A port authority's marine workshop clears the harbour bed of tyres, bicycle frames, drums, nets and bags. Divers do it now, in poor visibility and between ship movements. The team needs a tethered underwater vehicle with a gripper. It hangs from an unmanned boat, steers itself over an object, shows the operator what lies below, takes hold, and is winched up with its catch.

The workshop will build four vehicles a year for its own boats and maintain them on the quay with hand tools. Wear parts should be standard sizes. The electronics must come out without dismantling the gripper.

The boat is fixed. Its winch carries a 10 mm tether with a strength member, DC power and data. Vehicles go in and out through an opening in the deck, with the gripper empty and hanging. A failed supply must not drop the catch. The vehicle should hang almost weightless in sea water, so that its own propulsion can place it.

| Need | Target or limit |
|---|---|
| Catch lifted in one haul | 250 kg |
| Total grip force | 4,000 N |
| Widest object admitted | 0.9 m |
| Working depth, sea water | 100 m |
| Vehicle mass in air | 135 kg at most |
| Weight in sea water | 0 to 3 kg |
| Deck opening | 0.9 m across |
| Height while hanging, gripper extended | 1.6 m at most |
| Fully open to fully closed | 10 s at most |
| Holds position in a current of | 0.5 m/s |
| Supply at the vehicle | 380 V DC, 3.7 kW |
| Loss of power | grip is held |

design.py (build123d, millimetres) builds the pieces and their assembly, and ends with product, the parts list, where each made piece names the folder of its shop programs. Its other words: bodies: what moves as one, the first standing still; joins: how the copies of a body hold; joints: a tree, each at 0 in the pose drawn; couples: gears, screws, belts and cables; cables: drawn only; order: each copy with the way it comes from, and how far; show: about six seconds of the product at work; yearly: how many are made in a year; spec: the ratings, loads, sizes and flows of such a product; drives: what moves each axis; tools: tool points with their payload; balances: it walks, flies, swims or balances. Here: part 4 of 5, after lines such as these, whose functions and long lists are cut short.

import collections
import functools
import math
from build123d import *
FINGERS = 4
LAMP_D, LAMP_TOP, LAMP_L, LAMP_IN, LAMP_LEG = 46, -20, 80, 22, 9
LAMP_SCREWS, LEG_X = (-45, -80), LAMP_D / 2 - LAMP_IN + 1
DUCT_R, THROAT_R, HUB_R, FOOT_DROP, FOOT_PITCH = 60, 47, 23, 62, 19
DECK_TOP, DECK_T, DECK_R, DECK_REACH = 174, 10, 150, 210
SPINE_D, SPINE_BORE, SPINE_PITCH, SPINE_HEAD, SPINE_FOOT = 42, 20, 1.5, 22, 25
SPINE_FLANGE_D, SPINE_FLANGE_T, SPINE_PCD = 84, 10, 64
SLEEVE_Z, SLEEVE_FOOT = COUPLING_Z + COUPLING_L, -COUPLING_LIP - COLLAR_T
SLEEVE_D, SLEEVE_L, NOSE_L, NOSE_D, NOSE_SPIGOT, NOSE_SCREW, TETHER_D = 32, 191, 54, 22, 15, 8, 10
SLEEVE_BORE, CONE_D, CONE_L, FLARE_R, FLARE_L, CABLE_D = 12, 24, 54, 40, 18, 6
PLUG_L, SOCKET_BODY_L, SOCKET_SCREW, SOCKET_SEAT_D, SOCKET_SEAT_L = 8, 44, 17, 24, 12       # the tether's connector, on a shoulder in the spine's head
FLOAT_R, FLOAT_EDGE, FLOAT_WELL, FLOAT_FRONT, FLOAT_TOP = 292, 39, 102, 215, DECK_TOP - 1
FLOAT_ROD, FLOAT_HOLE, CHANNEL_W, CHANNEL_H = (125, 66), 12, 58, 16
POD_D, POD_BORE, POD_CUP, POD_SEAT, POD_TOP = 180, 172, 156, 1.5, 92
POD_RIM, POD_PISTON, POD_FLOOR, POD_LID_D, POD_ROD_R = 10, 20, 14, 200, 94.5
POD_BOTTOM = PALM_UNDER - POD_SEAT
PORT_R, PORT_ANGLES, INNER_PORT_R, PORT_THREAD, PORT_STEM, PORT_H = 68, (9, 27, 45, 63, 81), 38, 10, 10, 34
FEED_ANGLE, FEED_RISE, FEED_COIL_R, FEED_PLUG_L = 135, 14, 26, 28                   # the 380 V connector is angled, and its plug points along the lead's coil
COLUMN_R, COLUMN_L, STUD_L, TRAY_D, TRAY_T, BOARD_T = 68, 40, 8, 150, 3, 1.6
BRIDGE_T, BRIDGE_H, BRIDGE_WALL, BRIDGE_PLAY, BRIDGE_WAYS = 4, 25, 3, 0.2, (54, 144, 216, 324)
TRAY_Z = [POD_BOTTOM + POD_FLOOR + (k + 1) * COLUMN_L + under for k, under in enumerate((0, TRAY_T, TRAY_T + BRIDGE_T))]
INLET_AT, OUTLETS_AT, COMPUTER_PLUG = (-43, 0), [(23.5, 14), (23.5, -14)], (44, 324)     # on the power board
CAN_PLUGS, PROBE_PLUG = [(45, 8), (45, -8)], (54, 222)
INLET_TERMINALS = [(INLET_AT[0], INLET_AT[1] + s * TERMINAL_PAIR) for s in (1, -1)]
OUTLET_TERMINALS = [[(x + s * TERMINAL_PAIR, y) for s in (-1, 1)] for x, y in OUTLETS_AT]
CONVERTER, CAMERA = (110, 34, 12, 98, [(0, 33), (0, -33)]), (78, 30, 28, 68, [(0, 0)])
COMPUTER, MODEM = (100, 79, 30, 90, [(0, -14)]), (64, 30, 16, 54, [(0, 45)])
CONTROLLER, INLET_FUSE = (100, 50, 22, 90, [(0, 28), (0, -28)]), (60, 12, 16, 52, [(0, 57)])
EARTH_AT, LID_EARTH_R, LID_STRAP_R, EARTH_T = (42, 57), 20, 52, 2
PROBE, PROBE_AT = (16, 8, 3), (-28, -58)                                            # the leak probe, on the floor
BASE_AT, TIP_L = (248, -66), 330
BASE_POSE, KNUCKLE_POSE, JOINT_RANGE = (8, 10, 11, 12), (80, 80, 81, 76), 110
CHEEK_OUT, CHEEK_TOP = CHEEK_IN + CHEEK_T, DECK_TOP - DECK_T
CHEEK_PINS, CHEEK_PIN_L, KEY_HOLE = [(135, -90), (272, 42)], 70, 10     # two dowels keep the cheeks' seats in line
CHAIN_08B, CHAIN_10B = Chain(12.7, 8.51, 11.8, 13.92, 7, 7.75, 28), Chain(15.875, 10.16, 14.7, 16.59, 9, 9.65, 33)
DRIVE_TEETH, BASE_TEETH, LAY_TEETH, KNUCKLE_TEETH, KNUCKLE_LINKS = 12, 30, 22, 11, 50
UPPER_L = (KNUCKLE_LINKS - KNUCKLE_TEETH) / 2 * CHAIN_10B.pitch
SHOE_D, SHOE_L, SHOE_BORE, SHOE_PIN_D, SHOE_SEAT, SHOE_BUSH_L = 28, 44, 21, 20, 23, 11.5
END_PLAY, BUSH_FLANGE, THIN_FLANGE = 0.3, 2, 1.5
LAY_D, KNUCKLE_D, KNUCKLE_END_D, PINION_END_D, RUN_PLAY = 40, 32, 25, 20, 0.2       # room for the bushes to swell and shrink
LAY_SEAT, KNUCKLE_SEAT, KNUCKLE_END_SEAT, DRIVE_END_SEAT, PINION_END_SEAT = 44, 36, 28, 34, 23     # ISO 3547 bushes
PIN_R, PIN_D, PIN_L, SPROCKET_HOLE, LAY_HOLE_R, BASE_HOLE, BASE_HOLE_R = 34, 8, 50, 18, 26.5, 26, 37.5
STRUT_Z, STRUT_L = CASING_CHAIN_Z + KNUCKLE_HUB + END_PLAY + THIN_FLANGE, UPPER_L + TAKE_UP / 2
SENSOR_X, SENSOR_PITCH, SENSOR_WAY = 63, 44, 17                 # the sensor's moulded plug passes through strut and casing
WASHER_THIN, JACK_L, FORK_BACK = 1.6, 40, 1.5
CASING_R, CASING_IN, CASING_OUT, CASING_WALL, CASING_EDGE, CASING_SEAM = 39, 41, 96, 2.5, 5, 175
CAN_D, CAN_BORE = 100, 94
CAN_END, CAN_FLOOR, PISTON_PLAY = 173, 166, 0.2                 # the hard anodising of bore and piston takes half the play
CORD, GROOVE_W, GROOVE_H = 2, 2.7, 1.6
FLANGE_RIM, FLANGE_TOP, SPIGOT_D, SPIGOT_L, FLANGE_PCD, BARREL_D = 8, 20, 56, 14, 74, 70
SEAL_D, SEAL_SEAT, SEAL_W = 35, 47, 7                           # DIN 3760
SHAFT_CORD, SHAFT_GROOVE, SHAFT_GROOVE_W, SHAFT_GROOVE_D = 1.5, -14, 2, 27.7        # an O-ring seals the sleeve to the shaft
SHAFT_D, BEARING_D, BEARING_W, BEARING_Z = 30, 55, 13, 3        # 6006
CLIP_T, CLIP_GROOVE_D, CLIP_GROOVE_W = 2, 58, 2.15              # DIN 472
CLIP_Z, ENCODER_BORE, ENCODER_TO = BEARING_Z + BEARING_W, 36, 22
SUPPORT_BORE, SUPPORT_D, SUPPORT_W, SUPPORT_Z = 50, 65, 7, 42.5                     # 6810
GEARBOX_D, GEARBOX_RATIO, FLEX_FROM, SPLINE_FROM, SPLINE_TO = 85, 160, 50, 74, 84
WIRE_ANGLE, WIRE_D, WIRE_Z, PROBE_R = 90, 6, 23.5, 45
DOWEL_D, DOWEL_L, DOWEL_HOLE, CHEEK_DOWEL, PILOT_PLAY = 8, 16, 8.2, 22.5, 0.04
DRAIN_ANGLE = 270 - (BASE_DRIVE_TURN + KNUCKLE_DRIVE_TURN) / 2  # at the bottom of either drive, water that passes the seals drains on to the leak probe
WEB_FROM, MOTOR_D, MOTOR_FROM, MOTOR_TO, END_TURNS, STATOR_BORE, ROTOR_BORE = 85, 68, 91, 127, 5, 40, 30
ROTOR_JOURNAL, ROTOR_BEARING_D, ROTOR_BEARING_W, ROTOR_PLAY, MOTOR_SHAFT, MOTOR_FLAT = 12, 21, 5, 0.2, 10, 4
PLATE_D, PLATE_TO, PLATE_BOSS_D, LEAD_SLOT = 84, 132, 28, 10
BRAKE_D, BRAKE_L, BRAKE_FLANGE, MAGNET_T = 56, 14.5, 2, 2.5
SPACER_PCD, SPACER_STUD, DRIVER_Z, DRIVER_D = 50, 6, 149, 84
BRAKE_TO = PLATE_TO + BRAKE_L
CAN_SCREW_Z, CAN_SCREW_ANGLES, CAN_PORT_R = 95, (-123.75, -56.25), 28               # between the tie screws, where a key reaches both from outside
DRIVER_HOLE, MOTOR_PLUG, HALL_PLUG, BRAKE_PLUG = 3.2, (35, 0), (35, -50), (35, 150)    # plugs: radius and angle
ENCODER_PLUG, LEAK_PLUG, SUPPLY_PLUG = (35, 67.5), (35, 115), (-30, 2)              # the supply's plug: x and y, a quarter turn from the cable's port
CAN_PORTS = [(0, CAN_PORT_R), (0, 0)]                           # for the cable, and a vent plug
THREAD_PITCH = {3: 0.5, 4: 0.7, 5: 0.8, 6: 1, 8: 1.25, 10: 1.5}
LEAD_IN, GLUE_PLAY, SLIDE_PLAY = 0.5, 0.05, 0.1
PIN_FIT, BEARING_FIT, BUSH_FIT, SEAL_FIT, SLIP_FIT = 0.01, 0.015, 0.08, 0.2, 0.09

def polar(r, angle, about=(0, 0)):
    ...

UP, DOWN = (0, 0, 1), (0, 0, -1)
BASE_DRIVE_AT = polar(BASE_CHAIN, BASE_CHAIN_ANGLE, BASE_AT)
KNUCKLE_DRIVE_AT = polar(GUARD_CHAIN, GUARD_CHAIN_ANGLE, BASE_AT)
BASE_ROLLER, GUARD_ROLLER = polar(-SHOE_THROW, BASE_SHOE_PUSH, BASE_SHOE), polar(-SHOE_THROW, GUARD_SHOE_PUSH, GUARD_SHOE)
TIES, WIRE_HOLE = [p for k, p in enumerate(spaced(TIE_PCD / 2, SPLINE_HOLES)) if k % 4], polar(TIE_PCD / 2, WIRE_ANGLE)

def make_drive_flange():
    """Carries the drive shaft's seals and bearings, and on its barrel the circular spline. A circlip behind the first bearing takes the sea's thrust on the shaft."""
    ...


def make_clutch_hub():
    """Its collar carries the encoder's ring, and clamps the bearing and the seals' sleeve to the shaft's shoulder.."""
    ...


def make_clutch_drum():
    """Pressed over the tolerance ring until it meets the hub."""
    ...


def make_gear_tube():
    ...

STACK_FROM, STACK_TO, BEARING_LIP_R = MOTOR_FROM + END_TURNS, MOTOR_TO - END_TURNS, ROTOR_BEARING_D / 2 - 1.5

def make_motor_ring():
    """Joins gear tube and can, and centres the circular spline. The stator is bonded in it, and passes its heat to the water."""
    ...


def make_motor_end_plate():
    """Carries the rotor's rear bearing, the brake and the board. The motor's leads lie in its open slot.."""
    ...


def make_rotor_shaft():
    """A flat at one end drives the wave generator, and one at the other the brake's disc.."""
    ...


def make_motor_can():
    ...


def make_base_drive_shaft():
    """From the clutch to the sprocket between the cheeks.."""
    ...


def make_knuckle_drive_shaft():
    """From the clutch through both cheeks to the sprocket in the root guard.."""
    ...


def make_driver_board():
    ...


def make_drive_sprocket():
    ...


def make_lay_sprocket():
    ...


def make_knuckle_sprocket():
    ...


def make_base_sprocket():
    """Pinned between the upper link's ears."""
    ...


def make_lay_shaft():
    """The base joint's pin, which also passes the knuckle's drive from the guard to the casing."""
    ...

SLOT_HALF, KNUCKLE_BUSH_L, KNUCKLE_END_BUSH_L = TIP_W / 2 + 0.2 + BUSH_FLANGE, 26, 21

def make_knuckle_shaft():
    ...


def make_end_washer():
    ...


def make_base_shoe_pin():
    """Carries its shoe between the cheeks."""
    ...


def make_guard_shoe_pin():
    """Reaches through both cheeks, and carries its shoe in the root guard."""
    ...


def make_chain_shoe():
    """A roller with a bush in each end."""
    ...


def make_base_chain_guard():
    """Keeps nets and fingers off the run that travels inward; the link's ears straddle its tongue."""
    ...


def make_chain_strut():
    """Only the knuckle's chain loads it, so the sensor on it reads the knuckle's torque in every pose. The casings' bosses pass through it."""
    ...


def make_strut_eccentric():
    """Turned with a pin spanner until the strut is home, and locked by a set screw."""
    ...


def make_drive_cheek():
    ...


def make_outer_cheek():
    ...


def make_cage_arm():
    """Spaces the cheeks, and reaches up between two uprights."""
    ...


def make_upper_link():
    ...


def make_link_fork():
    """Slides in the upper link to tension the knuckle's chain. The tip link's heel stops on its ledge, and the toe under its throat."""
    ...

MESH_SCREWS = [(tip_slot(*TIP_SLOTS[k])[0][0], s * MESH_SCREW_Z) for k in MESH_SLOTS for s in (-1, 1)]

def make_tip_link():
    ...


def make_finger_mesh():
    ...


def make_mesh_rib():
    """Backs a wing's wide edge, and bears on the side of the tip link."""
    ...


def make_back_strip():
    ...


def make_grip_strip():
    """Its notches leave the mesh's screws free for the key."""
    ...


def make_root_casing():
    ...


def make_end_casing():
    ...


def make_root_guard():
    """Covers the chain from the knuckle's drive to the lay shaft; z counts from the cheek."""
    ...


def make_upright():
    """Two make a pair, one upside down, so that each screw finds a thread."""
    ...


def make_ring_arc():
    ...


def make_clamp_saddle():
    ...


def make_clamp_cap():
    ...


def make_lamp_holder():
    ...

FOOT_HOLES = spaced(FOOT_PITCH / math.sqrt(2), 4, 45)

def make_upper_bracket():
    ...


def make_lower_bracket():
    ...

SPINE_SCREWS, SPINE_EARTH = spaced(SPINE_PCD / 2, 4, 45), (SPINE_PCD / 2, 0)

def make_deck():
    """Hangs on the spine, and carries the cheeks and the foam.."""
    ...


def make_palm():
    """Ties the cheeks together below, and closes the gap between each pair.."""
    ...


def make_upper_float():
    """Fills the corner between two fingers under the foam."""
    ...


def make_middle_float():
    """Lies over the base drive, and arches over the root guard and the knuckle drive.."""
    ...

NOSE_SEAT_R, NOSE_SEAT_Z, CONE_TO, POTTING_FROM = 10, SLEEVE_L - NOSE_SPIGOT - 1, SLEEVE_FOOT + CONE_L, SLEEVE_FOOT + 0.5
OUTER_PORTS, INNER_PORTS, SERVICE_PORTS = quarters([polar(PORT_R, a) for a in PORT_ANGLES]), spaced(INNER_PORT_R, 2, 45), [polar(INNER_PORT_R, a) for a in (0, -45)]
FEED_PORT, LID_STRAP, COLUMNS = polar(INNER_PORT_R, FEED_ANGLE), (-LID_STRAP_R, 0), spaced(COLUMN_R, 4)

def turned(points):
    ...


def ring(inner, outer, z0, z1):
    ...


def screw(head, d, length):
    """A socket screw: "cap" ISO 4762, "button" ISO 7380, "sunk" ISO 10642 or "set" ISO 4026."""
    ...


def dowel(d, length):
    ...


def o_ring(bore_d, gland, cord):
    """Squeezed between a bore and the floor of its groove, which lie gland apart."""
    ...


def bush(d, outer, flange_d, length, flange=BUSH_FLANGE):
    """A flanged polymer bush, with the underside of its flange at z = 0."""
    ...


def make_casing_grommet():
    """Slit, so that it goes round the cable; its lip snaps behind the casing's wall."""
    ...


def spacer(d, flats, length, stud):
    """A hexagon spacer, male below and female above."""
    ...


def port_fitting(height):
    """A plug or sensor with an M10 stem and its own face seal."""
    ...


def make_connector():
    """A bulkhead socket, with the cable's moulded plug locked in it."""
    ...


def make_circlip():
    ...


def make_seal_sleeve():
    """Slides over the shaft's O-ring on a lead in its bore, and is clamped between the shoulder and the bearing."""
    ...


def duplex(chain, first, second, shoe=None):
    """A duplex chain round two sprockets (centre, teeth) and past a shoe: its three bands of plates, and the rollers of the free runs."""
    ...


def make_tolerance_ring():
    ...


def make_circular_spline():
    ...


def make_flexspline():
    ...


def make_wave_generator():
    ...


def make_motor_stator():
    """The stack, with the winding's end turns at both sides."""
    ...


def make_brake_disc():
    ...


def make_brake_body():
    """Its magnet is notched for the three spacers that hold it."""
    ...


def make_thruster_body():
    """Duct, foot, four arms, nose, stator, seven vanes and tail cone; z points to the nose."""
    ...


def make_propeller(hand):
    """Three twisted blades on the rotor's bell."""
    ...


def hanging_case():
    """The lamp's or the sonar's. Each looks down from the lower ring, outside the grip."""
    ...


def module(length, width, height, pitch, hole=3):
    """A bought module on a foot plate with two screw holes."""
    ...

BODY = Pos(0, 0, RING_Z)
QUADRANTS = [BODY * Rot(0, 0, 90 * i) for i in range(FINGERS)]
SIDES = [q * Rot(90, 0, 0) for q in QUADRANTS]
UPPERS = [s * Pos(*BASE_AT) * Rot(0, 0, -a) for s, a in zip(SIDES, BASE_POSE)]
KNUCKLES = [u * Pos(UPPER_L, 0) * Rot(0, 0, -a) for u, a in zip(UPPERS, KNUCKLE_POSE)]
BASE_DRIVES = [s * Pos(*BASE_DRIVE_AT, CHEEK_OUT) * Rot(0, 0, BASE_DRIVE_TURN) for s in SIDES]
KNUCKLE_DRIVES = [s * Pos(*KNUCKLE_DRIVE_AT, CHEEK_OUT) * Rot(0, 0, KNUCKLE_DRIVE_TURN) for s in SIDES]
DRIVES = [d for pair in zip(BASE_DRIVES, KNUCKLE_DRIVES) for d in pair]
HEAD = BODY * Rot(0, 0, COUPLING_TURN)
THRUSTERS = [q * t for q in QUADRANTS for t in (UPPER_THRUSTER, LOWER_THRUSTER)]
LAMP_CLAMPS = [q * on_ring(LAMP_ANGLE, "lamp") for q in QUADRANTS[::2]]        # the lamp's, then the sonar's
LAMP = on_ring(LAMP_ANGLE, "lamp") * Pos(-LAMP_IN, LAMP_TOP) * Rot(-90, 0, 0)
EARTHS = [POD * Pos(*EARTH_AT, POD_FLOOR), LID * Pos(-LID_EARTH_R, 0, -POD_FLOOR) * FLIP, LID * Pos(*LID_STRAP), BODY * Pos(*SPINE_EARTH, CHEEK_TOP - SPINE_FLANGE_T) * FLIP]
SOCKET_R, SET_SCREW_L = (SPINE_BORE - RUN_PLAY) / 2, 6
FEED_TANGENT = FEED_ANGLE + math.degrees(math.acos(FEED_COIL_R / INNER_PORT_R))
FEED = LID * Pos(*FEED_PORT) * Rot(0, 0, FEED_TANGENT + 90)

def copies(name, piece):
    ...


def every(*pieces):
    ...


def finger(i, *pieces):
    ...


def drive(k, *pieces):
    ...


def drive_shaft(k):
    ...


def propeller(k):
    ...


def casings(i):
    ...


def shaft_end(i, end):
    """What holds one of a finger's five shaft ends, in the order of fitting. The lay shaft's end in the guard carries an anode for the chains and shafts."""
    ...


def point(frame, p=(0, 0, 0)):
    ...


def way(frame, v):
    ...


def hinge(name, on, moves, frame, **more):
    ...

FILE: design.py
def put(names, frame=BODY, direction=UP, travel=60, **more):
    return {"put": [names] if isinstance(names, str) else names, "from": way(frame, direction), "travel": travel, **more}


def first(*names):
    return {"put": list(names)}


def group(name, *steps):
    return {"group": name, "steps": list(steps)}


def wound(names):
    """A chain is laid round its wheels and closed with a connecting link."""
    return {"put": names, "in_place": "wound"}


bodies, joints, couples, drives, joins, order = {"frame": []}, [], [], [], [], []
JOINT_SPEED = 15
for i in range(FINGERS):
    n = i + 1
    bodies[f"upper link {n}"] = [*casings(i), *finger(i, "Upper finger link", "Link fork", "Base sprocket", "Sprocket pin", "Link bush", "Lap washer", "Lap screw", "Jack screw", "Grip force sensor", "Sensor screw",
                                                      "Knuckle bush", "Knuckle end bush", "Casing float", "Casing grommet", "Casing screw", "Knuckle chain",
                                                      "Chain strut", "Strut eccentric", "Strut bush", "Strut screw", "Link anode screw"), every("Anode")[FINGERS + i]]
    bodies[f"tip link {n}"] = [*finger(i, "Finger tip link", "Finger mesh", "Mesh rib", "Mesh screw", "Grip strip", "Back strip", "Knuckle shaft"), finger(i, "Knuckle sprocket")[1], *shaft_end(i, 2), *shaft_end(i, 3)]
    bodies[f"lay shaft {n}"] = [*finger(i, "Lay shaft", "Lay sprocket"), finger(i, "Knuckle sprocket")[0], *shaft_end(i, 0), *shaft_end(i, 1)]
    joints += [hinge(f"base {n}", "frame", f"upper link {n}", UPPERS[i], range=[-BASE_POSE[i], JOINT_RANGE - BASE_POSE[i]]),
               hinge(f"knuckle {n}", f"upper link {n}", f"tip link {n}", KNUCKLES[i], range=[-KNUCKLE_POSE[i], JOINT_RANGE - KNUCKLE_POSE[i]]),
               hinge(f"lay shaft {n}", f"upper link {n}", f"lay shaft {n}", UPPERS[i])]
    couples += [{"follows": f"lay shaft {n}", "drive": f"knuckle {n}", "between": finger(i, "Knuckle sprocket"), "belt": f"Knuckle chain-{n}"},
                {"follows": f"base drive {n}", "drive": f"base {n}", "between": [finger(i, "Drive sprocket")[0], f"Base sprocket-{n}"], "belt": f"Base chain-{n}"},
                {"follows": f"knuckle drive {n}", "drive": f"lay shaft {n}", "between": [finger(i, "Drive sprocket")[1], f"Lay sprocket-{n}"], "belt": f"Guard chain-{n}"}]
    # 1.6 N m through 160:1 at 70 % makes 179 N m; the chains step it up by 30:12 and by 22:12, less what they and the bushes lose.
    # The peaks ask 226 and 212 N m of a gear that bears 229 again and again, and 408 for a moment. Each brake holds 211 N m at the gear's output.
    # The motors give such torques only while the fingers close; the brakes then hold, so the gear's mean torque stays far under its 140 N m.
    # Under a snatch the clutch behind the gear slips, at 280 N m at most: 11 kN in the 31 kN chains, and 18 kN in the knuckle's 44 kN chain.
    drives += [{"joint": f"base {n}", "by": drive(2 * i, "Motor stator", "Motor rotor"), "rated": 400, "peak": 520, "speed": JOINT_SPEED, "brake": True},
               {"joint": f"knuckle {n}", "by": drive(2 * i + 1, "Motor stator", "Motor rotor"), "rated": 265, "peak": 330, "speed": JOINT_SPEED, "brake": True, "with": f"base {n}"}]
    link, fork, tip = finger(i, "Upper finger link", "Link fork", "Finger tip link")
    drive_cheek, outer_cheek = finger(i, "Drive cheek", "Outer cheek")
    joins += [*[[b, link, "press"] for b in finger(i, "Link bush", "Sprocket pin")], *[[b, fork, "press"] for b in finger(i, "Knuckle bush", "Knuckle end bush")],
              [finger(i, "Cheek bush")[0], drive_cheek, "press"], *[[b, outer_cheek, "press"] for b in (finger(i, "Cheek bush")[1], *finger(i, "Pinion bush", "Drive shaft bush"))],
              *[[s, tip, "glue"] for s in finger(i, "Grip strip", "Back strip")], [*finger(i, "Cheek float"), outer_cheek, "glue"], [*finger(i, "Casing float"), link, "glue"],
              [*finger(i, "Casing grommet"), casings(i)[0], "snap"], *[[pin, drive_cheek, "press"] for pin in finger(i, "Cheek dowel")],
              *[[b, finger(i, "Chain shoe")[k // 2], "press"] for k, b in enumerate(finger(i, "Shoe bush"))],
              *[[*pair, "press"] for pair in zip(finger(i, "Strut bush"), finger(i, "Chain strut", "Strut eccentric"))],
              *[[arc, upright, "weld"] for arc in finger(i, "Ring arc") for upright in finger(i, "Upright")]]       # TIG fillet welds

for k, frame in enumerate(DRIVES):
    which, n, shaft = ("base", "knuckle")[k % 2], k // 2 + 1, drive_shaft(k)
    flange, hub, drum, motor_ring, rotor_shaft = drive(k, "Drive flange", "Clutch hub", "Clutch drum", "Motor ring", "Rotor shaft")
    rings, seals, rotor_bearings = drive(k, "Can O-ring"), drive(k, "Shaft seal"), list(zip(drive(k, "Rotor outer ring"), drive(k, "Rotor inner ring")))
    bodies[f"{which} drive {n}"] = [shaft, hub, drum, *drive(k, "Drive sprocket", "Bearing inner ring", "Seal sleeve", "Shaft O-ring", "Joint encoder ring", "Tolerance ring", "Clutch washer", "Clutch screw",
                                                             "Support inner ring", "Flexspline", "Flexspline screw"), *(shaft_end(k // 2, 4) if k % 2 else [])]
    bodies[f"{which} rotor {n}"] = drive(k, "Rotor shaft", "Motor rotor", "Rotor inner ring", "Wave generator", "Brake disc", "Encoder magnet")
    joints += [hinge(f"{which} drive {n}", "frame", f"{which} drive {n}", frame), hinge(f"{which} rotor {n}", "frame", f"{which} rotor {n}", frame * Pos(0, 0, MOTOR_FROM))]
    couples += [{"follows": f"{which} rotor {n}", "drive": f"{which} drive {n}", "ratio": -GEARBOX_RATIO, "between": drive(k, "Wave generator", "Flexspline"), "unit": True}]
    joins += [*[[c, flange, "press"] for c in drive(k, "Drive dowel", "Shaft seal", "Bearing outer ring", "Support outer ring")], [*drive(k, "Bearing inner ring"), shaft, "press"],
              [*drive(k, "Joint encoder head"), flange, "glue"], [*drive(k, "Joint encoder ring"), hub, "glue"], *[[*drive(k, "Tolerance ring"), c, "press"] for c in (hub, drum)],
              [*drive(k, "Support inner ring"), drum, "press"], [*drive(k, "Motor stator"), motor_ring, "glue"], *[[c, rotor_shaft, "press"] for c in drive(k, "Rotor inner ring")],
              *[[c, rotor_shaft, "glue"] for c in drive(k, "Motor rotor", "Wave generator", "Encoder magnet")]]      # the brake's disc floats on the shaft's flat
    order += [group(f"rotor {k + 1}", first(rotor_shaft), put(drive(k, "Motor rotor"), frame), put(list(rotor_bearings[0]), frame, DOWN), put(list(rotor_bearings[1]), frame)),
              group(f"motor {k + 1}", first(motor_ring), put(rings[1], frame, DOWN), put(rings[2], frame), put(drive(k, "Motor stator"), frame), put(f"@rotor {k + 1}", frame, UP, 70),
                    put(drive(k, "Wave generator"), frame, DOWN), put(drive(k, "Motor end plate"), frame), put(drive(k, "Brake body", "Brake disc"), frame), put(drive(k, "Encoder magnet"), frame),
                    put(drive(k, "Driver spacer"), frame)),
              group(f"can {k + 1}", first(*drive(k, "Motor can")), put(drive(k, "Can connector", "Can vent plug"), frame)),
              group(f"shaft {k + 1}", first(shaft), put(drive(k, "Shaft O-ring"), frame), put(drive(k, "Seal sleeve"), frame, UP, 70)),
              group(f"clutch {k + 1}", first(hub), put(drive(k, "Joint encoder ring"), frame, DOWN), put(drive(k, "Tolerance ring"), frame), put(drive(k, "Clutch washer"), frame), put(drum, frame),
                    put(drive(k, "Support outer ring", "Support inner ring"), frame)),
              group(f"drive {k + 1}", first(flange), put(drive(k, "Drive dowel"), frame, DOWN), put(rings[0], frame, UP, 80), put(drive(k, "Bearing outer ring", "Bearing inner ring"), frame, UP, 90),
                    put(drive(k, "Bearing circlip"), frame, UP, 80), put(f"@shaft {k + 1}", frame, DOWN, 70), *[put(seal, frame, DOWN, 130) for seal in seals],
                    put(drive(k, "Joint encoder head"), frame, UP, 80), put(f"@clutch {k + 1}", frame, UP, 80), put(drive(k, "Clutch screw"), frame),
                    put(drive(k, "Flexspline"), frame), put(drive(k, "Flexspline screw"), frame), put(drive(k, "Circular spline"), frame),
                    put(drive(k, "Gear tube"), frame, UP, 90), put(f"@motor {k + 1}", frame), put(drive(k, "Tie screw"), frame, UP, 100), put(drive(k, "Driver board"), frame), put(drive(k, "Driver screw"), frame),
                    put(f"@can {k + 1}", frame, UP, 90), *[put(s, frame, (*polar(1, a), 0), 20) for s, a in zip(drive(k, "Can screw"), CAN_SCREW_ANGLES)])]

for k, frame in enumerate(THRUSTERS):
    bodies[f"propeller {k + 1}"] = [propeller(k)]
    joints += [hinge(f"thruster {k + 1}", "frame", f"propeller {k + 1}", frame)]
    drives += [{"joint": f"thruster {k + 1}", "by": [f"Thruster-{k + 1}", propeller(k)], "rated": 0.7, "peak": 1, "speed": 19800}]

for i, (side, upper, knuckle) in enumerate(zip(SIDES, UPPERS, KNUCKLES)):
    n = i + 1
    bushes, strips, mesh_screws, strut_bushes = finger(i, "Link bush"), finger(i, "Grip strip", "Back strip"), finger(i, "Mesh screw"), finger(i, "Strut bush")
    ends = [[put(name, side, UP if end in (0, 2) else DOWN) for name in shaft_end(i, end)] for end in range(5)]
    shoe_bushes = finger(i, "Shoe bush")
    order += [*[group(f"shoe {n}.{k + 1}", first(finger(i, "Chain shoe")[k]), put(shoe_bushes[2 * k], side), put(shoe_bushes[2 * k + 1], side, DOWN)) for k in range(2)],
              group(f"base shoe {n}", first(*finger(i, "Base shoe pin")), put(f"@shoe {n}.1", side)),
              group(f"tip {n}", first(*finger(i, "Finger tip link")), put(finger(i, "Finger mesh"), knuckle, (0, -1, 0)), put(mesh_screws[:len(MESH_SCREWS)], knuckle, (0, -1, 0)),
                    put(finger(i, "Mesh rib"), knuckle, (0, 1, 0)), put(mesh_screws[len(MESH_SCREWS):], knuckle, (0, -1, 0)), put(strips[0], knuckle, (0, -1, 0)), put(strips[1], knuckle, (0, 1, 0))),
              group(f"fork {n}", first(*finger(i, "Link fork")),
                    *[{"put": finger(i, piece), "path": [way(upper, (0, 0, z)), way(upper, (70, 0, 0))]} for piece, z in (("Knuckle bush", -KNUCKLE_BUSH_L), ("Knuckle end bush", KNUCKLE_END_BUSH_L))],
                    put(f"@tip {n}", upper, (1, 0, 0), 90), put(finger(i, "Knuckle shaft"), upper, UP, 100), *ends[3]),
              group(f"link {n}", first(*finger(i, "Upper finger link")), {"put": finger(i, "Jack screw"), "path": [way(upper, (-32, 0, 0)), way(upper, (0, 40, 0))]},
                    put(finger(i, "Base sprocket"), upper, (-1, 0, 0), 120), put(bushes[0], upper), put(bushes[1], upper, DOWN), put(finger(i, "Sprocket pin"), upper),
                    put(every("Anode")[FINGERS + i], upper, (0, 1, 0), 70), put(finger(i, "Link anode screw"), upper, (0, 1, 0), 70), put(f"@fork {n}", upper, (1, 0, 0), 70),
                    put(finger(i, "Lap washer"), upper, (0, -1, 0)), put(finger(i, "Lap screw"), upper, (0, -1, 0))),
              group(f"strut {n}", first(*finger(i, "Chain strut")), put(finger(i, "Strut eccentric"), side, DOWN), put(strut_bushes, side, DOWN), put(finger(i, "Strut screw"), upper, (1, 0, 0), 20),
                    put(finger(i, "Grip force sensor"), side, DOWN), put(finger(i, "Sensor screw"), side, DOWN)),
              group(f"outer cheek {n}", first(*finger(i, "Outer cheek")), put(finger(i, "Cheek bush")[1], side, DOWN), put(finger(i, "Pinion bush", "Drive shaft bush"), side), put(finger(i, "Cheek float"), side)),
              group(f"finger {n}", first(*finger(i, "Drive cheek")), put(finger(i, "Cheek bush")[0], side), put(finger(i, "Cheek dowel"), side, DOWN),
                    put(f"@drive {2 * i + 1}", side, UP, 90), put(f"@drive {2 * i + 2}", side, UP, 130),
                    put(finger(i, "Flange screw"), side, DOWN), put(finger(i, "Drive sprocket")[0], side, DOWN), put(finger(i, "Cage arm"), side, DOWN), put(finger(i, "Arm screw")[:2], side),
                    put(f"@link {n}", side, DOWN, 120), put(finger(i, "Lay shaft"), side, UP, 130), put(f"@base shoe {n}", side, DOWN, 90), put(finger(i, "Guard shoe pin"), side, DOWN, 90),
                    wound(finger(i, "Base chain")), put(f"@outer cheek {n}", side, DOWN, 120), put(finger(i, "Arm screw")[2:], side, DOWN), put(finger(i, "Shoe screw"), side, DOWN), put(f"@shoe {n}.2", side, DOWN),
                    put([finger(i, "Drive sprocket")[1], *finger(i, "Lay sprocket")], side, DOWN), *ends[1], *ends[4],
                    wound(finger(i, "Guard chain")), put(finger(i, "Root guard"), side, DOWN), put(finger(i, "Guard screw"), side, DOWN, 70),
                    put(finger(i, "Knuckle sprocket"), side), wound(finger(i, "Knuckle chain")), put(finger(i, "Casing float"), side), put(f"@strut {n}", side), *ends[0], *ends[2],
                    put(casings(i), side), put(finger(i, "Casing grommet"), side), put(finger(i, "Casing screw"), side, UP, 70))]

for i, quadrant in enumerate(QUADRANTS):
    uprights, steps = finger(i, "Upright"), []
    for k, (bracket, up) in enumerate((("Upper thruster bracket", UP), ("Lower thruster bracket", DOWN))):
        t, down = 2 * i + k, tuple(-c for c in up)
        steps += [put(every("Clamp cap")[2 * t:2 * t + 2], BODY, down, 30), put(every("Clamp saddle")[2 * t:2 * t + 2], BODY, up, 30), put(finger(i, bracket), BODY, up, 30), put(every("Clamp screw")[4 * t:4 * t + 4], BODY, up, 40),
                  put([f"Thruster-{t + 1}", propeller(t)], THRUSTERS[t], (0, 1, 0), 30), put(drive(t, "Thruster screw"), THRUSTERS[t], (0, -1, 0), 15)]
    if i % 2 == 0:
        saddle, holder, clamp = every("Clamp saddle")[4 * FINGERS + i // 2], f"Lamp holder-{i // 2 + 1}", LAMP_CLAMPS[i // 2]
        joins += [[half, finger(i, "Ring arc")[1], "clamp"] for half in (saddle, holder)]
        steps += [put(holder, BODY, DOWN, 30), put(saddle, BODY, UP, 30), put(every("Clamp screw")[8 * FINGERS + i:8 * FINGERS + i + 2], BODY, UP, 40),
                  put(every("Lamp", "Sonar")[i // 2], clamp, (-1, 0, 0), 30), put(every("Lamp screw")[i:i + 2], clamp, (1, 0, 0), 20)]
    order += [group(f"quadrant {i + 1}", first(uprights[0]), put(finger(i, "Ring arc"), quadrant, (0, 1, 0), 20), put(uprights[1], quadrant, (-1, 0, 0), 20), *steps)]

# Service: casings and base chain guards unscrew from outside; with a finger drawn out, its root guard comes off, and then its links with the lay shaft; a can pulls off in place
# once its cage quadrant is unscrewed; the tether unplugs when the coupling is undone. With the hatch's four screws out, the housing is lowered 285
# through the palm: each of its cables has 330 or more to spare in a coil, and all plugs, the earth strap's screw and the vent plug come to hand.
# It goes in the same way, last of all, plugged in and tested under vacuum.
columns, tray_screws, pod_rings = every("Tray column"), every("Tray screw"), every("Housing O-ring")
earths = [[put(f"{piece}-{k + 1}", frame, UP, 30) for piece in ("Earth terminal", "Earth screw")] for k, frame in enumerate(EARTHS)]
order += [group("lid", first("Housing lid-1"), put(pod_rings[2], BODY, DOWN), put(pod_rings[3], BODY, DOWN), *earths[1], *earths[2], put("Inlet connector-1"), put(every("Lid connector", "Lid vent plug", "Depth sensor"))),
          group("window", first("Camera window-1"), put("Window O-ring-1")),
          group("housing", first("Housing base-1"), put(pod_rings[0]), put(pod_rings[1]), put("@window", BODY, DOWN), put(every("Camera", "Power converter", "Inlet fuse", "Leak probe")),
                put(every("Module screw")), *earths[0], put(columns[:4]), put("Electronics tray-1"), put(every("Computer", "Tether modem")), put(tray_screws[:4]), put(columns[4:8]),
                put("Heat bridge-1"), put(every("Thruster controller")), put(tray_screws[4:]), put(columns[8:]), put("Power board-1"), put(every("Power board screw")), put("Housing tube-1", BODY, UP, 160), put("@lid"),
                put("Hatch-1", BODY, DOWN), put(every("Housing rod"), BODY, DOWN, 230), put(every("Housing nut"), BODY, DOWN)),
          group("spine", first("Spine-1"), put("Spine flange-1", BODY, DOWN), *earths[3], put("Head dowel-1"), put("Tether socket-1"), put("Socket screw-1", HEAD, (1, 0, 0), 20)),
          group("deck", first("Deck-1"), put("@spine", BODY, DOWN, 290), put(every("Spine screw"))),
          group("tether head", first("Tether sleeve-1"), {"put": ["Tether potting-1"], "in_place": "poured"}, put("Tether plug-1", BODY, DOWN), put("Sleeve nose-1"), put("Head screw-1", HEAD, (1, 0, 0), 20)),
          first("Palm-1"), put(every("Lower float")), *[put(f"@finger {i + 1}", q, (1, 0, 0), 350) for i, q in enumerate(QUADRANTS)], put(every("Palm screw"), BODY, DOWN),
          put(every("Base chain guard"), BODY, DOWN), put(every("Chain guard screw"), BODY, DOWN),
          put(every("Middle float"), BODY, UP, 170), put(every("Upper float"), BODY, UP, 80), put("@deck"), put(every("Deck screw")),
          put(every("Float rod"), BODY, UP, 320), put(every("Anode")[:FINGERS], BODY, DOWN), put(every("Anode nut"), BODY, DOWN),
          *[put(f"@quadrant {i + 1}", q, (*polar(1, 45), 0), 300) for i, q in enumerate(QUADRANTS)],
          *[put(finger(i, "Upright screw")[2 * k:2 * k + 2], side, (DOWN, UP)[k], 30) for i, side in enumerate(SIDES) for k in range(2)],
          put(every("Foam rod")), put(every("Foam stay"), BODY, UP, 420), *[put(layer, BODY, UP, 420) for layer in every("Foam layer")],
          put("@tether head"), put("Tether coupling-1", BODY, UP, 330), put("Coupling screw-1", HEAD, (1, 0, 0), 20),
          put(every("Post"), BODY, UP, 220), put("Top plate-1", BODY, UP, 180), put(every("Top nut")), put("@housing", BODY, DOWN, 285), put(every("Hatch screw"), BODY, DOWN)]
joins += [["Spine flange-1", "Spine-1", "weld"], ["Head dowel-1", "Spine-1", "press"], ["Leak probe-1", "Housing base-1", "glue"], *[[c, "Tether potting-1", "glue"] for c in every("Tether sleeve", "Tether plug")],
          *[[a, b, "glue"] for a, b in zip(every("Foam layer"), every("Foam layer")[1:])], *[[stay, layer, "glue"] for stay in every("Foam stay") for layer in every("Foam layer")]]

# ================================================================ Cables
# Supply rails
#   380 V DC, 10 A, from the boat's contactor and insulation monitor (its stop button opens it): tether -> socket in the spine's head -> its coiled lead -> angled connector on the lid -> 12 A inlet fuse -> the two converters.
#     The tether's earth core ends on a screw in the lid and one in the base, and a strap bonds the lid to the spine and tether head. The tube's ends,
#     and the frame's countersinks and threads, are bare metal. Data rides on the power pair: the modem is tapped off the first converter's input.
#   48 V, 73 A at most, from the converters -> power board J1, J2. The computer shares this out: all drives and thrusters at once would ask 85 A.
#     Behind the stop switch Q1, Q2, fuse F1 feeds the drives, each through a 7 A fuse of its own (F4 to F11), and F2 and F3 the thrusters.
#     Ahead of it, F12 (3 A) feeds the 12 V converter alone; lamp and sonar have a fast 1 A fuse each (F13, F14), and the lamp is switched in its live core.
#   12 V, 3 A, from the power board's step-down converter -> computer and modem. Its 220 uH choke is rated 4 A, and carries 3.4 A at the peak of the ripple.
#   5 V, 0.5 A, from a step-down module on the power board -> grip force sensors, each through a resettable fuse, and depth sensor; the computer feeds the camera.
# Loads
#   8 joint motors (4 A rated, 6 A peak) and 8 brakes (0.2 A): each on the driver board in its can, which a 48 V and CAN cable joins to the power board.
#   Hall sensors, the motor's magnet, the joint encoder and a leak probe (a pair with bared ends, bonded to the flange under its drain): inputs of the same driver board.
#   8 thrusters (6 A each): two four-channel controllers, with two leads and a CAN cable from the power board; a three-core cable to each thruster.
#   4 grip force sensors, depth sensor, lamp, sonar: a cable each to the power board.
#   The housing's leak probe lies on the floor, under the fuse's and converters' live parts; when it is wet, the robot lets go and the boat opens its contactor.
#   Stop: the computer must hold the enable line high; when the link or the line falls, Q1 and Q2 cut drives and thrusters, and the brakes close.
# Heat: the converters lie on the housing's base, the controllers on the heat bridge, each motor on its ring; the computer's fan stirs the housing's air.
# Each outside cable has a plug at the lid, and at the can. Inside, each lead is wound round, so that lid or can lifts clear and a hand reaches its plug;
# the thrusters' and the inlet's leads are wired before the tube goes on, and part at in-line plugs above the power board.
# In a drive, the wires of encoder and leak probe are threaded through the free tie hole with their crimp contacts, which then snap into their plugs;
# a PTFE sleeve guards them where they pass metal, and is left out
def run(frame, points, body="frame"):
    """Points of a cable on one body; a point with six figures has its direction too."""
    return [(body, point(frame, p[:3]), way(frame, p[3:]) if len(p) > 3 else None) for p in points]


def cable(d, *runs, finish="black rubber"):
    points, through = [p for r in runs for p in r], []
    for k, (body, here, direction) in enumerate(points):
        before, after = Vector(here) - Vector(points[max(k - 1, 0)][1]), Vector(points[min(k + 1, len(points) - 1)][1]) - Vector(here)
        heading = Vector(direction) if direction else sum((v / v.length ** 2 for v in (before, after) if v.length), Vector())
        through.append([body, here, [round(c, 4) for c in heading.normalized()]])
    return {"d": d, "finish": finish, "through": through}


def coil(r0, r1, angle, z, radius, start, end):
    """Spare length, coiled upright in the bay."""
    steps = abs(end - start) // 45
    turns = [(r0 + (r1 - r0) * k / steps, *polar(radius, start + (end - start) * k / steps)) for k in range(steps + 1)]
    return [(*polar(r, angle + math.degrees(across / r)), z + up) for r, across, up in turns]


BOARD_TOP, LANE_Z, LANE_PITCH, DIAGONAL = TRAY_Z[2] + BOARD_T, CHEEK_TOP - CHANNEL_H / 2, 9, (*polar(1, 45), 0)
GAP_R, LEAD_D, LID_INSIDE = TRAY_D / 2 + 3.6, 3, POD_TOP - PORT_STEM


def lane(port, number):
    """From a plug on the lid, out along the float's channel."""
    across = (number - 2.5) * LANE_PITCH
    return [(*port, POD_TOP + PORT_H, *UP), *[(*polar(across, 135, polar(s, 45)), LANE_Z, *DIAGONAL) for s in (FLOAT_WELL + 4, FLOAT_R + 4)]]


def helix(r, start, turn, z0, z1):
    """Points of a lead that is wound about Z, with their directions."""
    steps, slope = math.ceil(abs(turn) / 45), (z1 - z0) / math.radians(abs(turn)) / r
    return [(*polar(r, start + turn * k / steps), z0 + (z1 - z0) * k / steps, *polar(math.copysign(1, turn), start + turn * k / steps + 90), slope) for k in range(steps + 1)]


def up_to_lid(r, angle, turn):
    """From above the power board, so far round the housing, into the back of a connector."""
    bend = math.degrees(13 / r)
    return [*helix(r, angle - turn + bend, turn - 2 * bend, BOARD_TOP + 16, LID_INSIDE - 17), (*polar(r, angle), LID_INSIDE - 4, *UP), (*polar(r, angle), LID_INSIDE, *UP)]


def from_board(r, angle, turn):
    return [(*polar(r, angle - turn), BOARD_TOP + 2, *UP), *up_to_lid(r, angle, turn)]


def from_controller(i, angle):
    """From the side of a thruster controller, round the power board's edge."""
    x, y = polar(1, angle + 90 * i)
    start = min((CONTROLLER[3] - 9) / 2 / abs(x), (CONTROLLER[4][0][1] + CONTROLLER[1] / 2 - 1) / abs(y))
    return [(*polar(start, angle), TRAY_Z[1] + 16, *polar(1, angle), 0), *down_the_side(angle, TRAY_Z[2] - 8, TRAY_Z[2] + 2)]


def into_can(frame):
    return run(frame, [(*CAN_PORTS[0], CAN_END + PORT_H, *DOWN)])


def into_thruster(frame):
    return run(frame, [(0, -21.5, 46, 0, 0.6, -0.8)])


def down_the_side(angle, top, bottom):
    return [(*polar(GAP_R, angle), z, *(DOWN if top > bottom else UP)) for z in (top, bottom)]


HEAD_TOP, SOCKET_FOOT = SLEEVE_Z + SLEEVE_L + NOSE_L, SLEEVE_Z + SLEEVE_FOOT - PLUG_L - SOCKET_BODY_L
CONVERTER_TOP, CONTROLLER_TOP = POD_BOTTOM + POD_FLOOR + CONVERTER[2], TRAY_Z[1] + BRIDGE_T + CONTROLLER[2]
FUSE_TOP, FUSE_Y, SHEATH_END = POD_BOTTOM + POD_FLOOR + INLET_FUSE[2], INLET_FUSE[4][0][1], (*polar(70, 54), -66, *polar(-1, 54), -0.7)
FEED_Z, EARTH = POD_TOP + FEED_RISE, "#7fb52a rubber"
# The tether goes on to the boat's winch; it is drawn to 260 above the nose
cables = [cable(TETHER_D, run(BODY, [(0, 0, HEAD_TOP + 260), (0, 0, HEAD_TOP), (0, 0, SLEEVE_Z + CONE_TO)]), finish="#e8d67a rubber"),
          cable(7, run(FEED, [(FEED_PLUG_L, 0, FEED_RISE, 1, 0, 0)]),
                run(BODY, [*helix(FEED_COIL_R, FEED_TANGENT + 45, 315, FEED_Z + 1, FEED_Z + 12), *helix(FEED_COIL_R, FEED_TANGENT + 45, 315, FEED_Z + 13, FEED_Z + 20),
                           (*polar(23, FEED_TANGENT + 45), FEED_Z + 22.5), (*polar(11, FEED_TANGENT + 85), FEED_Z + 34), (0, 0, DECK_TOP - 6, *UP), (0, 0, SOCKET_FOOT, *UP)])),
          cable(5, run(BODY, [(*FEED_PORT, LID_INSIDE, *DOWN), (*FEED_PORT, LID_INSIDE - 3, *DOWN), (*polar(28, 160), 63), *helix(28, 205, 110, 56, 46), (*polar(38, 28), 45), (*polar(63, 54), 45, *polar(1, 66), 0),
                              *down_the_side(54, 30, -48), SHEATH_END]), finish="red rubber"),
          cable(2.5, run(BODY, [(*FEED_PORT, LID_INSIDE, *DOWN), (*FEED_PORT, LID_INSIDE - 5, *DOWN), (-23.5, 16, LID_INSIDE - 16), (-LID_EARTH_R, 4.5, POD_TOP - POD_FLOOR - EARTH_T, *UP)]), finish=EARTH),
          cable(2.5, run(BODY, [(*polar(4.5, 270, LID_STRAP), POD_TOP + 1.5, 0, -1, 0.2), *helix(LID_STRAP_R, 205, 470, POD_TOP + 5, POD_TOP + 28), (*polar(44, 342), POD_TOP + 44),
                                (*polar(4.5, 290, SPINE_EARTH), CHEEK_TOP - SPINE_FLANGE_T - 1.5, -0.4, 1, 0.5)]), finish=EARTH),
          # The tether's three cores: live through the fuse, return, and earth.
          cable(2.5, run(BODY, [SHEATH_END, (26, FUSE_Y - 5, -70), (14, FUSE_Y, FUSE_TOP, *DOWN)]), finish="red rubber"),
          cable(2.5, run(BODY, [(-12, FUSE_Y, FUSE_TOP, *UP), (-6, 49, FUSE_TOP + 9), (0, 40, CONVERTER_TOP, *DOWN)]), finish="red rubber"),
          cable(2.5, run(BODY, [SHEATH_END, (*polar(46, 54), CONVERTER_TOP, *DOWN)])),
          cable(2.5, run(BODY, [SHEATH_END, (36, 50, -78), (*polar(5, 215, EARTH_AT), POD_BOTTOM + POD_FLOOR + EARTH_T, *DOWN)]), finish=EARTH),
          # The converters' inputs and outputs, each pair in parallel.
          *[cable(d, run(BODY, [(x, 20, CONVERTER_TOP, *UP), (x, 0, CONVERTER_TOP + 20), (x, -20, CONVERTER_TOP, *DOWN)]), finish="red rubber") for x, d in ((41, 3), (-41, 5))],
          *[cable(6, run(BODY, [(*polar(40, a), CONVERTER_TOP, *polar(1, a), 1), (*polar(60, a), -73, *polar(1, a), 0.1), *down_the_side(a, -53, 36), (*polar(58, a * 1.06), 56), (*terminal, BOARD_TOP + 6, *DOWN)]), finish=finish)
            for a, terminal, finish in zip((144, -144), INLET_TERMINALS, ("red rubber", "black rubber"))],
          cable(3, run(BODY, [(*polar(*COMPUTER_PLUG), BOARD_TOP + 2, *UP), (*polar(62, 324), 50, *polar(1, 324), 0), *down_the_side(324, 31, -18), (*polar(64, 324), -34, *polar(-1, 324), 0), (*polar(50, 324), -34)]), finish="yellow rubber"),
          cable(3, run(BODY, [(10, 45, TRAY_Z[0] + TRAY_T + MODEM[2], *UP), (10, 35, -27.5), (10, 24.5, -27.5, 0, -1, 0)]), finish="blue rubber"),
          cable(2, run(BODY, [(*polar(44, 70), CONVERTER_TOP, *UP), (*polar(62, 68), -68, *polar(1, 68), 0.3), (*polar(GAP_R, 66), -54, *UP), (*polar(70, 64), -41), (22, 55, -44, -1, 0, 0)]), finish="blue rubber"),
          cable(2, run(BODY, [(0, 0, POD_BOTTOM + POD_FLOOR + CAMERA[2], *UP), (0, 10, -61), (0, 21, TRAY_Z[0] + TRAY_T, *UP)]), finish="grey rubber"),
          cable(2, run(BODY, from_board(INNER_PORT_R, 0, 360)), finish="grey rubber"),
          cable(2, run(BODY, [(*PROBE_AT, POD_BOTTOM + POD_FLOOR + PROBE[2], *UP), (*polar(72, 233), -76), *down_the_side(PROBE_PLUG[1], -60, 4), (*polar(66, PROBE_PLUG[1]), 17, *polar(-1, PROBE_PLUG[1]), 0),
                              (*polar(*PROBE_PLUG), TRAY_Z[2], *UP)]), finish="white rubber"),
          # The controllers' supply leads leave their terminals on top of the board, and go round its edge.
          *[cable(4, run(BODY, [(x, y, BOARD_TOP + 6, *UP), (x + 14, y + 2 * s, BOARD_TOP + 20, 1, 0.1 * s, 0), (*polar(64, s * a), BOARD_TOP + 17, *polar(1, s * a), -0.2), *down_the_side(s * a, BOARD_TOP, 18),
                                (*polar(64, s * a), 4, *polar(-1, s * a), 0), (CONTROLLER[3] / 2 - 4.5, s * (a - 2), 4, -1, 0, 0)]), finish=finish)
            for pair, s in zip(OUTLET_TERMINALS, (1, -1)) for (x, y), a, finish in zip(pair, (20, 16), ("red rubber", "black rubber"))],
          *[cable(2, run(BODY, [(*p, TRAY_Z[2], *DOWN), (p[0] - 8, p[1], CONTROLLER_TOP, *DOWN)]), finish="grey rubber") for p in CAN_PLUGS]]
for i, quadrant in enumerate(QUADRANTS):
    j = (i + 1) % FINGERS           # the finger whose drives lie in this quadrant
    ports = [polar(PORT_R, a) for a in PORT_ANGLES]
    to_sensor = [(SENSOR_X, 0, z, *DOWN) for z in (CASING_OUT + 8, STRUT_Z)]
    routes = [[run(quadrant, [*lane(ports[0], 0), (246, 198, 157), (266, 178, 153), *coil(314, 300, 28, 90, 58, 90, 630), (243, 205, 34), (218, 229, 4), (200, 226, -44), (190, 214, -88)]), into_thruster(THRUSTERS[2 * i + 1])],
              [run(quadrant, [*lane(ports[1], 1), (240, 212, 146), *coil(329, 338, 47, 90, 62, 180, 720), (196, 254, 145), (198, 228, 200), (190, 210, 300), (192, 203, 380)]), into_thruster(THRUSTERS[2 * i])],
              [run(quadrant, [*lane(ports[2], 3), (215, 227, 150), *coil(312, 324, 54, 122, 30, 180, 900), (221, 233, 72), (216, 231, 14), (186, 218, -7), (142, 220, -32, -0.6, 0.3, -1)]),
               run(UPPERS[j], to_sensor, f"upper link {j + 1}")],
              [run(quadrant, [*lane(ports[3], 4), (222, 226, 164), (256, 196, 163), (278, 160, 158), *coil(316, 326, 23, 106, 47, 90, 540), (292, 108, 58), (274, 130, 14)]), into_can(BASE_DRIVES[j])],
              [run(quadrant, [*lane(ports[4], 5), (204, 246, 144), (184, 260, 98), *coil(306, 320, 63, 50, 34, 180, 810), (196, 262, 92), (244, 226, 86), (264, 196, 70)]), into_can(KNUCKLE_DRIVES[j])]]
    leads = [[*from_controller(i, a - 90), *up_to_lid(PORT_R, a, 90)] for a in PORT_ANGLES[:2]] + [from_board(PORT_R, a, 90) for a in PORT_ANGLES[2:]]
    if i % 2 == 0:
        routes += [[run(quadrant, [*lane(INNER_PORTS[0], 2), (232, 212, 154), *coil(316, 330, 38, 116, 34, 90, 720), (212, 254, 124), (186, 268, 100), (170, 274, 56)]), run(quadrant * LAMP, [(0, 15, 14, *DOWN), (0, 15, 0, *DOWN)])]]
        leads += [from_board(INNER_PORT_R, 45, 360)]
    cables += [*[cable(CABLE_D, *route) for route in routes], *[cable(LEAD_D, run(quadrant, lead), finish="grey rubber") for lead in leads]]


def along_tie_hole(offset, plug):
    return [*[(*polar(1, offset, WIRE_HOLE), z, *UP) for z in (FLEX_FROM - 2, PLATE_TO + 1)], (*polar(*plug), DRIVER_Z, *UP)]

def through_gear(across, offset, plug):
    """A wire from behind the first bearing, out of the flange's barrel, and along the free tie hole to its plug."""
    side, out = polar(across, WIRE_ANGLE + 90), (*polar(1, WIRE_ANGLE), 0)
    return [*[(*polar(r, WIRE_ANGLE, side), ENCODER_TO - 0.1, *out) for r in (BEARING_D / 2, BARREL_D / 2)], (*polar(BARREL_D / 2 + 6, WIRE_ANGLE, side), ENCODER_TO + 6, *UP),
            *along_tie_hole(offset, plug)]


LEAD_R, SUPPLY_Z, STEM_Z, STEM_BEND = MOTOR_D / 2 - 3, DRIVER_Z + BOARD_T + 3.5, CAN_END - PORT_STEM, 9.5
for frame in DRIVES:
    cables += [cable(3, run(frame, [*[(LEAD_R, 1.5, z, *UP) for z in (MOTOR_TO - 0.5, PLATE_TO)], (*polar(*MOTOR_PLUG), DRIVER_Z, *UP)]), finish="yellow rubber"),
               cable(2, run(frame, [*[(LEAD_R, -2, z, *UP) for z in (MOTOR_TO - 0.5, PLATE_TO)], (*polar(33, HALL_PLUG[1] / 2), PLATE_TO + 8.5), (*polar(*HALL_PLUG), DRIVER_Z, *UP)]), finish="blue rubber"),
               cable(LEAD_D, run(frame, [(*CAN_PORTS[0], STEM_Z, *DOWN), (STEM_BEND, CAN_PORT_R, STEM_Z - STEM_BEND, 1, 0, 0), *helix(42, 15, -330, STEM_Z - 7, STEM_Z - 1), *helix(37, 0, -100, STEM_Z - 1, STEM_Z - 5),
                                         *[(SUPPLY_PLUG[0], SUPPLY_PLUG[1] - y, SUPPLY_Z, 0, 1, 0) for y in (16, 0)]]), finish="grey rubber"),
               cable(1.5, run(frame, [*helix(PROBE_R, DRAIN_ANGLE, -90, FLANGE_TOP + 0.8, FLANGE_TOP + 5), *along_tie_hole(180, LEAK_PLUG)]), finish="white rubber")]
    # The brake's two leads, and the joint encoder's pairs for supply and data.
    for s, across, finish in ((-1, -1.5, "red rubber"), (1, 0, "black rubber")):
        brake = BRAKE_PLUG[1] + 2 * s
        cables += [cable(1.5, run(frame, [(*polar(BRAKE_D / 2, brake), BRAKE_TO - 7, *polar(1, brake), 0), (*polar(BRAKE_PLUG[0], brake), DRIVER_Z, *UP)]), finish=finish),
                   cable(1.5, run(frame, through_gear(across, 60 * s, (ENCODER_PLUG[0], ENCODER_PLUG[1] + 2 * s))), finish=finish)]

# ================================================================ Materials and bought units
ALUMINIUM, SHEET, STAINLESS, TITANIUM = "aluminium 6061-T6", "aluminium 5052-H32", "stainless steel 316", "titanium grade 2"
STEEL = "alloy steel 42CrMo4"
ANODISED, BLACK, ORANGE, BLUE = "aluminium", "#202124 paint", "#f07d1a plastic", "#3f7fe0 plastic"
MOTOR = "frameless brushless motor 68 x 36, 48 V 200 W 1.6 N m, with Hall sensors"
BRAKE = "spring-applied power-off brake, thin type 56 x 14.5, 48 V 1.32 N m"
GEARBOX = "strain wave gear component set, cup type, size 25, 160:1, 229 N m repeated peak"
SUPPORT = "ball bearing 6810-ZZ 50x65x7"
ENCODER = "absolute inductive ring encoder, bore 36, 5 V"
THRUSTER = "ducted thruster with flooded brushless motor 48 V 300 W"
CONNECTOR, VENT = "wet-mate bulkhead connector M10 with O-ring, and its cable plug", "vent plug M10 with O-ring"
CHAIN_STEEL = "high-strength hardened stainless"
BUSH = {"material": "phenolic laminate", "finish": "dark grey plastic"}         # fabric and PTFE, with no glass: made to run in sea water


def thread(d, start, end, male=False, pitch=None):
    return {"male": male, "d": d, "pitch": pitch or THREAD_PITCH[d], "from": list(start), "to": list(end)}


def spacer_threads(d, length, stud):
    return [thread(d, (0, 0, 0), (0, 0, -stud), True), thread(d, (0, 0, length), (0, 0, length - 8))]


def through_threads(d, points, thickness):
    return [thread(d, (*p, 0), (*p, thickness)) for p in points]


def head_thread(z0, z1, male):
    return thread(SPINE_D, (0, 0, z0), (0, 0, z1), male, SPINE_PITCH)


PORT = {"material": ALUMINIUM, "finish": BLACK, "threads": [thread(PORT_THREAD, (0, 0, 0), (0, 0, -PORT_STEM), True)]}
FOOT_THREADS = [thread(3, (x, -FOOT_DROP, z), (x, 7 - FOOT_DROP, z)) for x, z in FOOT_HOLES]
LAMP_THREADS = [thread(4, (LAMP_D / 2 + 1, 0, y - LAMP_TOP), (LAMP_D / 2 - 7, 0, y - LAMP_TOP)) for y in LAMP_SCREWS]


def made(folder, material, finish, **more):
    return {"folder": folder, "material": material, "finish": finish, **more}


def bought(name, **more):
    return {"bought": name, **more}


def fastener(name):
    return bought(name, material=STAINLESS, finish="stainless steel")


def locked(name):
    return fastener(f"{name} with locking patch")


def fingers_to(base, knuckle):
    """Every finger to the same angles, counted from the horizontal and from straight."""
    return {**{f"base {i + 1}": base - BASE_POSE[i] for i in range(FINGERS)}, **{f"knuckle {i + 1}": knuckle - KNUCKLE_POSE[i] for i in range(FINGERS)}}


def thrust(turns):
    return {f"thruster {k + 1}": 360 * turns for k in range(2 * FINGERS)}


if __name__ == "__main__":
    assembly = Compound(children=[
        *copies("Palm", make_palm()),  # Palm
        *copies("Deck", make_deck()),  # Deck
        *copies("Palm screw", screw("sunk", 6, 20)),  # Palm screw
        *copies("Deck screw", screw("sunk", 6, 20)),  # Deck screw
        *copies("Drive cheek", make_drive_cheek()),  # Drive cheek
        *copies("Outer cheek", make_outer_cheek()),  # Outer cheek
        *copies("Cage arm", make_cage_arm()),  # Cage arm
        *copies("Arm screw", screw("cap", 6, 20)),  # Arm screw
        *copies("Cheek dowel", dowel(DOWEL_D, CHEEK_PIN_L)),  # Cheek dowel
        *copies("Cheek bush", bush(LAY_D, LAY_SEAT, 52, 12)),  # Cheek bush
        *copies("Pinion bush", bush(PINION_END_D, PINION_END_SEAT, 30, 11.5, THIN_FLANGE)),  # Pinion bush
        *copies("Drive shaft bush", bush(SHAFT_D, DRIVE_END_SEAT, 42, 12)),  # Drive shaft bush
        *copies("Drive flange", make_drive_flange()),  # Drive flange
        *copies("Drive dowel", dowel(DOWEL_D, DOWEL_L)),  # Drive dowel
        *copies("Flange screw", screw("cap", 8, 20)),  # Flange screw
        *copies("Shaft seal", ring(SEAL_D, SEAL_SEAT + SEAL_FIT, 0, SEAL_W)),  # Shaft seal
        *copies("Bearing outer ring", ring(42.6, BEARING_D, 0, BEARING_W)),  # Bearing outer ring
        *copies("Bearing inner ring", ring(SHAFT_D, 42.5, 0, BEARING_W)),  # Bearing inner ring
        *copies("Bearing circlip", make_circlip()),  # Bearing circlip
        *copies("Seal sleeve", make_seal_sleeve()),  # Seal sleeve
        *copies("Shaft O-ring", o_ring(SHAFT_D + GLUE_PLAY, (SHAFT_D + GLUE_PLAY - SHAFT_GROOVE_D) / 2, SHAFT_CORD)),  # Shaft O-ring
        *copies("Joint encoder head", ring(44, BEARING_D - GLUE_PLAY, 0, ENCODER_TO - CLIP_Z - CLIP_GROOVE_W)),  # Joint encoder head
        *copies("Joint encoder ring", ring(ENCODER_BORE + GLUE_PLAY, 42, 0, 5)),  # Joint encoder ring
        *copies("Base drive shaft", make_base_drive_shaft()),  # Base drive shaft
        *copies("Knuckle drive shaft", make_knuckle_drive_shaft()),  # Knuckle drive shaft
        *copies("Clutch hub", make_clutch_hub()),  # Clutch hub
        *copies("Tolerance ring", make_tolerance_ring()),  # Tolerance ring
        *copies("Clutch drum", make_clutch_drum()),  # Clutch drum
        *copies("Clutch washer", make_end_washer()),  # Clutch washer
        *copies("Clutch screw", screw("sunk", 6, 16)),  # Clutch screw
        *copies("Support outer ring", ring(57.6, SUPPORT_D, 0, SUPPORT_W)),  # Support outer ring
        *copies("Support inner ring", ring(SUPPORT_BORE, 57.5, 0, SUPPORT_W)),  # Support inner ring
        *copies("Flexspline", make_flexspline()),  # Flexspline
        *copies("Flexspline screw", screw("cap", 8, 12)),  # Flexspline screw
        *copies("Circular spline", make_circular_spline()),  # Circular spline
        *copies("Wave generator", make_wave_generator()),  # Wave generator
        *copies("Gear tube", make_gear_tube()),  # Gear tube
        *copies("Motor ring", make_motor_ring()),  # Motor ring
        *copies("Can O-ring", o_ring(CAN_BORE, GROOVE_H, CORD)),  # Can O-ring
        *copies("Tie screw", screw("cap", 4, 70)),  # Tie screw
        *copies("Motor stator", make_motor_stator()),  # Motor stator
        *copies("Motor rotor", ring(ROTOR_BORE, STATOR_BORE - 0.6, STACK_FROM, STACK_TO)),  # Motor rotor
        *copies("Rotor shaft", make_rotor_shaft()),  # Rotor shaft
        *copies("Rotor outer ring", ring(15.4, ROTOR_BEARING_D, 0, ROTOR_BEARING_W)),  # Rotor outer ring
        *copies("Rotor inner ring", ring(ROTOR_JOURNAL, 14.9, 0, ROTOR_BEARING_W)),  # Rotor inner ring
        *copies("Motor end plate", make_motor_end_plate()),  # Motor end plate
        *copies("Brake body", make_brake_body()),  # Brake body
        *copies("Brake disc", make_brake_disc()),  # Brake disc
        *copies("Encoder magnet", turned([(0, 0), (3, 0, 0.2), (3, MAGNET_T, 0.2), (0, MAGNET_T)])),  # Encoder magnet
        *copies("Driver spacer", spacer(3, 5.5, DRIVER_Z - PLATE_TO - BRAKE_FLANGE, SPACER_STUD)),  # Driver spacer
        *copies("Driver board", make_driver_board()),  # Driver board
        *copies("Driver screw", screw("cap", 3, 8)),  # Driver screw
        *copies("Motor can", make_motor_can()),  # Motor can
        *copies("Can screw", screw("sunk", 3, 10)),  # Can screw
        *copies("Can connector", make_connector()),  # Can connector
        *copies("Can vent plug", port_fitting(9)),  # Can vent plug
        *copies("Drive sprocket", make_drive_sprocket()),  # Drive sprocket
        *copies("Base sprocket", make_base_sprocket()),  # Base sprocket
        *copies("Lay sprocket", make_lay_sprocket()),  # Lay sprocket
        *copies("Knuckle sprocket", make_knuckle_sprocket()),  # Knuckle sprocket
        *copies("Lay shaft", make_lay_shaft()),  # Lay shaft
        *copies("Knuckle shaft", make_knuckle_shaft()),  # Knuckle shaft
        *copies("End washer", make_end_washer()),  # End washer
        *copies("End screw", screw("sunk", 6, 16)),  # End screw
        *copies("Shaft anode screw", screw("button", 6, 25)),  # Shaft anode screw
        *copies("Base shoe pin", make_base_shoe_pin()),  # Base shoe pin
        *copies("Guard shoe pin", make_guard_shoe_pin()),  # Guard shoe pin
        *copies("Chain shoe", make_chain_shoe()),  # Chain shoe
        *copies("Shoe bush", bush(SHOE_PIN_D, SHOE_SEAT, SHOE_D - 1, SHOE_BUSH_L, THIN_FLANGE)),  # Shoe bush
        *copies("Shoe screw", screw("sunk", 5, 16)),  # Shoe screw
        *copies("Base chain", duplex(CHAIN_08B, (BASE_AT, BASE_TEETH), (BASE_DRIVE_AT, DRIVE_TEETH), BASE_ROLLER)),  # Base chain
        *copies("Guard chain", duplex(CHAIN_08B, (BASE_AT, LAY_TEETH), (KNUCKLE_DRIVE_AT, DRIVE_TEETH), GUARD_ROLLER)),  # Guard chain
        *copies("Knuckle chain", duplex(CHAIN_10B, ((0, 0), KNUCKLE_TEETH), ((UPPER_L, 0), KNUCKLE_TEETH))),  # Knuckle chain
        *copies("Root guard", make_root_guard()),  # Root guard
        *copies("Guard screw", screw("cap", 5, 16)),  # Guard screw
        *copies("Base chain guard", make_base_chain_guard()),  # Base chain guard
        *copies("Chain guard screw", screw("button", 5, 10)),  # Chain guard screw
        *copies("Upper finger link", make_upper_link()),  # Upper finger link
        *copies("Link bush", bush(LAY_D, LAY_SEAT, 52, 16)),  # Link bush
        *copies("Sprocket pin", dowel(PIN_D, PIN_L)),  # Sprocket pin
        *copies("Link fork", make_link_fork()),  # Link fork
        *copies("Lap washer", ring(8.4, 16, 0, WASHER_THIN)),  # Lap washer
        *copies("Lap screw", screw("cap", 8, 35)),  # Lap screw
        *copies("Jack screw", screw("cap", 8, JACK_L)),  # Jack screw
        *copies("Link anode screw", screw("button", 6, 16)),  # Link anode screw
        *copies("Chain strut", make_chain_strut()),  # Chain strut
        *copies("Strut eccentric", make_strut_eccentric()),  # Strut eccentric
        *copies("Strut bush", bush(PINION_END_D, PINION_END_SEAT, 30, 11.5, THIN_FLANGE)),  # Strut bush
        *copies("Strut screw", screw("set", 5, SET_SCREW_L)),  # Strut screw
        *copies("Grip force sensor", module(56, 22, 14, SENSOR_PITCH, 4)),  # Grip force sensor
        *copies("Sensor screw", screw("cap", 4, 10)),  # Sensor screw
        *copies("Knuckle bush", bush(KNUCKLE_D, KNUCKLE_SEAT, 40, KNUCKLE_BUSH_L)),  # Knuckle bush
        *copies("Knuckle end bush", bush(KNUCKLE_END_D, KNUCKLE_END_SEAT, 35, KNUCKLE_END_BUSH_L, THIN_FLANGE)),  # Knuckle end bush
        *copies("Root casing", make_root_casing()),  # Root casing
        *copies("End casing", make_end_casing()),  # End casing
        *copies("Blue root casing", make_root_casing()),  # Blue root casing
        *copies("Blue end casing", make_end_casing()),  # Blue end casing
        *copies("Casing grommet", make_casing_grommet()),  # Casing grommet
        *copies("Casing screw", screw("cap", 5, 16)),  # Casing screw
        *copies("Finger tip link", make_tip_link()),  # Finger tip link
        *copies("Finger mesh", make_finger_mesh()),  # Finger mesh
        *copies("Mesh rib", make_mesh_rib()),  # Mesh rib
        *copies("Mesh screw", screw("sunk", 5, 12)),  # Mesh screw
        *copies("Grip strip", make_grip_strip()),  # Grip strip
        *copies("Back strip", make_back_strip()),  # Back strip
        *copies("Upright", make_upright()),  # Upright
        *copies("Ring arc", make_ring_arc()),  # Ring arc
        *copies("Upright screw", screw("button", 5, 22)),  # Upright screw
        *copies("Clamp saddle", make_clamp_saddle()),  # Clamp saddle
        *copies("Clamp cap", make_clamp_cap()),  # Clamp cap
        *copies("Clamp screw", screw("button", 5, 30)),  # Clamp screw
        *copies("Upper thruster bracket", make_upper_bracket()),  # Upper thruster bracket
        *copies("Lower thruster bracket", make_lower_bracket()),  # Lower thruster bracket
        *copies("Thruster", make_thruster_body()),  # Thruster
        *copies("Right-hand propeller", make_propeller(1)),  # Right-hand propeller
        *copies("Left-hand propeller", make_propeller(-1)),  # Left-hand propeller
        *copies("Thruster screw", screw("cap", 3, 12)),  # Thruster screw
        *copies("Lamp holder", make_lamp_holder()),  # Lamp holder
        *copies("Lamp", hanging_case()),  # Lamp
        *copies("Sonar", hanging_case()),  # Sonar
        *copies("Lamp screw", screw("button", 4, 16)),  # Lamp screw
        *copies("Upper float", make_upper_float()),  # Upper float
        *copies("Middle float", make_middle_float()),  # Middle float
